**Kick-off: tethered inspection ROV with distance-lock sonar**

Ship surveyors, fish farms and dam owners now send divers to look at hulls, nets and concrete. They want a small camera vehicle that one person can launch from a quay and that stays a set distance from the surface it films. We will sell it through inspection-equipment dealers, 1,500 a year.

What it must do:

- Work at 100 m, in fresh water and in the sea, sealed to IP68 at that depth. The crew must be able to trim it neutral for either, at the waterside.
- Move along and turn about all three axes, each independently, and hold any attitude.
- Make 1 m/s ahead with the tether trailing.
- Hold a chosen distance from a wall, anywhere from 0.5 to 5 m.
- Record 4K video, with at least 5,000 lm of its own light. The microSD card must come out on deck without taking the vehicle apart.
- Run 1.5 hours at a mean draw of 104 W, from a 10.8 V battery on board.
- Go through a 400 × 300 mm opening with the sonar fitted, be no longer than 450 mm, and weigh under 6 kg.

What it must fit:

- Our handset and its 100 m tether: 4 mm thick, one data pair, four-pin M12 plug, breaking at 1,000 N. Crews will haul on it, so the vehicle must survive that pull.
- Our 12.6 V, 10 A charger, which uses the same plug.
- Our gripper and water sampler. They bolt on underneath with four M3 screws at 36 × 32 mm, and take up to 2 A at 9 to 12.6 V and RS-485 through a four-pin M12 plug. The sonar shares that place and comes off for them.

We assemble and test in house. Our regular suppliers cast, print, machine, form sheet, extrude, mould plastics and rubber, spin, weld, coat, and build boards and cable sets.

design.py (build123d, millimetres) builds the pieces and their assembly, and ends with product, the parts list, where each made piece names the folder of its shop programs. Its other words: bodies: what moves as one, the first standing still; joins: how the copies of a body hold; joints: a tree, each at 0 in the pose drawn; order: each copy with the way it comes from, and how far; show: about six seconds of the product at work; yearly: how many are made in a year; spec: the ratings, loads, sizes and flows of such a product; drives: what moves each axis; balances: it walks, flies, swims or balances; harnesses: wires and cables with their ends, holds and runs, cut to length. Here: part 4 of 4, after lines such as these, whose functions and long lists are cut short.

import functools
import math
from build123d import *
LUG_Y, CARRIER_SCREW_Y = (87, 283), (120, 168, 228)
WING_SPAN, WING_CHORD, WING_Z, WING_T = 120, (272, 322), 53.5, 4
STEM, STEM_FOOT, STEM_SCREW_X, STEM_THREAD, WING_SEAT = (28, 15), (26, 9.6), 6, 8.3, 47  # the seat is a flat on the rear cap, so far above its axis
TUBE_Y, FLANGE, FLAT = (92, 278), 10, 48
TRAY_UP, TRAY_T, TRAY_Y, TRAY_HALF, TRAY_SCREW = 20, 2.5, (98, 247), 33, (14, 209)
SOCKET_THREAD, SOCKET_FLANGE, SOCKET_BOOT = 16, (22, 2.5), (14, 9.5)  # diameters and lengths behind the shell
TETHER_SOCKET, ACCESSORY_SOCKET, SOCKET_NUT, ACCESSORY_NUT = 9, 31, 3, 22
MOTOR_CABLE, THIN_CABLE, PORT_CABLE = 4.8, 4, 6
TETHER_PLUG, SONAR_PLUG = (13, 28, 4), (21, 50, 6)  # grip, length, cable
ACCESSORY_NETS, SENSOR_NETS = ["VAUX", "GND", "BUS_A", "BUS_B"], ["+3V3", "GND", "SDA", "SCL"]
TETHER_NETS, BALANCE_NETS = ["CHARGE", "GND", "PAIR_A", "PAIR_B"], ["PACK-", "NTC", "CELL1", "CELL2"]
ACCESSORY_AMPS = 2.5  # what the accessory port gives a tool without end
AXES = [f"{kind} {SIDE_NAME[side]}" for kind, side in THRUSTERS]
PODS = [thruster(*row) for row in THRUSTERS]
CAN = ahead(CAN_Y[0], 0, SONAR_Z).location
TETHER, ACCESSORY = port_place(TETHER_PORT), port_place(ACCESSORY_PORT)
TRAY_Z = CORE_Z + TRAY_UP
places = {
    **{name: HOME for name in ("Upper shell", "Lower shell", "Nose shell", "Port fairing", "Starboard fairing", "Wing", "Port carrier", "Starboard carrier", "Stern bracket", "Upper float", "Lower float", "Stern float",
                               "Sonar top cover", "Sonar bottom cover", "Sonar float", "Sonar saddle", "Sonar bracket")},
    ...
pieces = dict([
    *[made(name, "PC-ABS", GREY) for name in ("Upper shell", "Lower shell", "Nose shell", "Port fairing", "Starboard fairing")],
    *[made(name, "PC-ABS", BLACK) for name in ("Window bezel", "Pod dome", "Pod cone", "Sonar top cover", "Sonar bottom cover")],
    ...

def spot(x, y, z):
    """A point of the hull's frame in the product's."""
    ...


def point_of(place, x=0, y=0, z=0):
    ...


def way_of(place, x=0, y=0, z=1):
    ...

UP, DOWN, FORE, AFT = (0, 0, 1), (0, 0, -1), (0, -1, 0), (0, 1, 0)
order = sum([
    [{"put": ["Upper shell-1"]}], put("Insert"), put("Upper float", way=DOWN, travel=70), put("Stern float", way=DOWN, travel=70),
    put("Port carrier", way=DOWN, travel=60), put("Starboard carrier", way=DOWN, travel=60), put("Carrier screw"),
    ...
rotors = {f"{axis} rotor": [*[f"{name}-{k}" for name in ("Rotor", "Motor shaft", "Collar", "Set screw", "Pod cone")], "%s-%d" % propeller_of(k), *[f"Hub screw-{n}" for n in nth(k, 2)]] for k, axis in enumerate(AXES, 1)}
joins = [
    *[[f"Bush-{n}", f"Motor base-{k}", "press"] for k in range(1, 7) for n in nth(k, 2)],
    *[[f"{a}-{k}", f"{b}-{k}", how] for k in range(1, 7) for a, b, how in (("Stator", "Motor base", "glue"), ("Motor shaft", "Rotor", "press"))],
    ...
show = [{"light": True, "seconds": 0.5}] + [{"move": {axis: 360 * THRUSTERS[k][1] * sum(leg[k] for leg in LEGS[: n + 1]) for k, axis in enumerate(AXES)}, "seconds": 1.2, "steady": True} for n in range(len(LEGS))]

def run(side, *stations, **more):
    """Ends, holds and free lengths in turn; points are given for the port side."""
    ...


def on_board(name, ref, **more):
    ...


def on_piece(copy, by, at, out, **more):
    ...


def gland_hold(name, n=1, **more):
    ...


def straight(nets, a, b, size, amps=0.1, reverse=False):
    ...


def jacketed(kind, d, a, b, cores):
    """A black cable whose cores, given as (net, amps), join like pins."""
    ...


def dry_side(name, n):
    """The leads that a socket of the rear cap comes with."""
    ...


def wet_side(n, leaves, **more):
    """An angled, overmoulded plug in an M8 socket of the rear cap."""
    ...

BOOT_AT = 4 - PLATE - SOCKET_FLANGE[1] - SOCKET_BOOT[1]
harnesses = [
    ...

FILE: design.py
    {"name": "depth sensor", "after": "Board screw-1",
     "ends": {"controller": on_board("Controller board-1", "J5", keyed="its side", fitted_in_place=True), "sensor": on_piece("Depth sensor-1", "lead", point_of(places["Depth sensor"][0], z=-FLANGE), FORE, row=[1, 0, 0], pitch=1)},
     "runs": [run(1, "controller", 143, (-12, 148, 33), (-12, 160, 35), (-12, 200, 32), (-13, 248, 31), (-15, 264, 26), "sensor", cover="twisted")], "wires": straight(SENSOR_NETS, "controller", "sensor", "AWG28 PTFE")},
    {"name": "accessory leads", "after": "Board screw-1", "holds": {"tie": {"by": "tape", "on": "Tray-1", "at": spot(TRAY_HALF - 2, 178, TRAY_Z + TRAY_T + 1.3), "along": list(AFT)}},
     "ends": {"power": on_board("Power board-1", "J8", fitted_in_place=True), "controller": on_board("Controller board-1", "J4", keyed="its side", fitted_in_place=True), "cap": dry_side("Fine penetrator", 3)},
     "runs": [run(1, "controller", 44, (14, 150, 33), (21, 156, 31), (28, 165, 21), "tie", 150, (37, 198, 15), (41, 212, -4), (33, 220, -32), (16, 240, -44), (7, 264, -41), "cap", cover="twisted"),
              run(1, "power", 55, (15, 190, 33), (20, 176, 29), (26, 168, 23), "tie", cover="twisted")],
     "wires": [["VAUX", "power.1", "cap.1", "AWG22 PTFE red", ACCESSORY_AMPS], ["GND", "power.2", "cap.2", "AWG22 PTFE black", ACCESSORY_AMPS],
               ["BUS_A", "controller.1", "cap.3", "AWG26 PTFE blue", 0.02], ["BUS_B", "controller.2", "cap.4", "AWG26 PTFE violet", 0.02]]},
    {"name": "accessory port", "after": "Accessory nut-1",
     "ends": {"cap": wet_side(3, [-1, 0, 0]), "socket": on_piece("Accessory socket-1", "mould", point_of(ACCESSORY, -SOCKET_BOOT[0] / 2, 0, BOOT_AT), (-1, 0, 0))},
     "runs": [run(1, "cap", 150, (-12, 313, -40), (-26, 304, -38), (-42, 306, -30), (-46, 320, -28), (-34, 333, -30), (-14, 334, -32), (3, 328, -33), "socket")],
     "cables": jacketed("4x0.25", THIN_CABLE, "cap", "socket", zip(ACCESSORY_NETS, (ACCESSORY_AMPS, ACCESSORY_AMPS, 0.02, 0.02)))},
    {"name": "tether port", "after": "Board screw-1", "holds": {"cap": gland_hold("Tether gland")},
     "ends": {"power": on_board("Power board-1", "J5", fitted_in_place=True), "socket": on_piece("Tether socket-1", "mould", point_of(TETHER, 0, -SOCKET_BOOT[0] / 2, BOOT_AT), FORE, after="Socket nut-1")},
     "runs": [run(1, "power", 36, "cap", 58, "socket")], "cables": jacketed("4x1 twisted-pair", PORT_CABLE, "power", "socket", zip(TETHER_NETS, (10, 10, 0.02, 0.02)))},
    {"name": "transducer", "after": "Sonar board screw-1",
     "ends": {"board": on_board("Sonar board-1", "J2"), "piezo": on_piece("Transducer-1", "lead", point_of(CAN, 0, 8, -7), AFT, row=[1, 0, 0], pitch=1.2)},
     "runs": [run(1, "board", 13, "piezo")], "wires": straight(["PIEZO_A", "PIEZO_B"], "board", "piezo", "AWG30 PTFE")},
    # It is threaded through gland and can and plugged in first; the can then slides along it onto the transducer, and the gland is tightened.
    {"name": "sonar cable", "after": "Sonar board screw-1", "holds": {"gland": gland_hold("Sonar gland", after="Sonar gland-1")},
     "ends": {"board": on_board("Sonar board-1", "J1", fitted_in_place=True),
              "plug": on_piece("Accessory socket-1", "M12 4", point_of(ACCESSORY, z=ACCESSORY_SOCKET + SONAR_PLUG[1]), way_of(ACCESSORY), drawn="Sonar plug-1", after="Sonar plug-1")},
     "runs": [run(1, "board", 23, "gland", 183, (0, 254, -104), (0, 268, -106.5), (1, 278, -116), (2, 281, -135), (5, 287, -151), (10, 304, -160), (16, 327, -157),
                  (20, 347, -149), (22, 354, -136), "plug", dressed=True)],
     "cables": jacketed("4x0.14", SONAR_PLUG[2], "board", "plug", [(net, 0.1) for net in ACCESSORY_NETS])},
    {"name": "tether",
     "ends": {"plug": on_piece("Tether socket-1", "M12 4", point_of(TETHER, z=TETHER_SOCKET + TETHER_PLUG[1]), way_of(TETHER), drawn="Tether plug-1"), "surface": {"by": "open", "at": spot(15, 60, 205), "out": [0, 0.34, -0.94]}},
     "runs": [run(1, "plug", 580, (2.5, 383, 72), (16, 387, 80), (31, 382, 73), (35, 366, 56), (26, 344, 46), (4, 322, 46), (-13, 303, 49), (-18, 283, 50.5),
                  (-12, 266, 52), (4, 260, 55), (15, 263, 66), (15, 269, 79), (15, 282, 97), (15, 288, 116), (15, 283, 140), (15, 272, 164), (15, 252, 183), (15, 219, 194),
                  (15, 180, 193), (15, 134, 187), (15, 106, 177), (15, 91, 166), (15, 73, 169), "surface", dressed=True)],
     "cables": [{"kind": "2x0.25 aramid-reinforced yellow PUR cable", "d": TETHER_PLUG[2], "from": "plug", "to": "surface", "colour": "yellow", "cores": [["PAIR_A", "3", "1", "white", 0.02], ["PAIR_B", "4", "2", "blue", 0.02]]}]},
]

product = {
    "name": "Six-thruster inspection ROV with distance-lock sonar",
    "yearly": 1500,
    "pieces": pieces,
    "bodies": {"hull": ["Upper shell-1"], **rotors},
    "joins": joins,
    "joints": [{"name": axis, "type": "hinge", "on": "hull", "moves": f"{axis} rotor", "at": point_of(pod), "axis": way_of(pod)} for axis, pod in zip(AXES, PODS)],
    # 450 rpm/V is 0.021 N m/A: 0.1 N m at 4.7 A (2,900 rpm, 15 N of thrust), 0.17 N m at the drivers' 8 A (3,800 rpm, 26 N, 9.7 V).
    "drives": [{"joint": axis, "by": [f"Stator-{k}", f"Rotor-{k}"], "rated": 0.1, "peak": 0.17, "speed": 22800, "brake": False} for k, axis in enumerate(AXES, 1)],
    "order": order,
    "harnesses": harnesses,
    "show": show,
    # With cables, plugs and the boards' parts it weighs 4.79 kg and displaces 4.79 l, with the centre of buoyancy about 0.7 mm above the centre of mass; the sonar adds 0.37 of each.
    # The trim is set in a tank, from outside. Each weight sinks it by 8 g: 8 are drawn for fresh water, the sea takes 16 more, and the bays hold 36.
    "balances": True,
    "spec": {"grams": 4900, "volts": 10.8, "watts": 104, "run_hours": 1.5, "ip": 68, "size": [331, None, None],
             "loads": [{"on": "Wing-1", "newtons": 1000, "way": list(AFT), "at": spot(0, LUG_Y[1] - STEM[1] / 2, WING_Z - TETHER_PLUG[2] / 2)}]},  # the tether's breaking pull
}
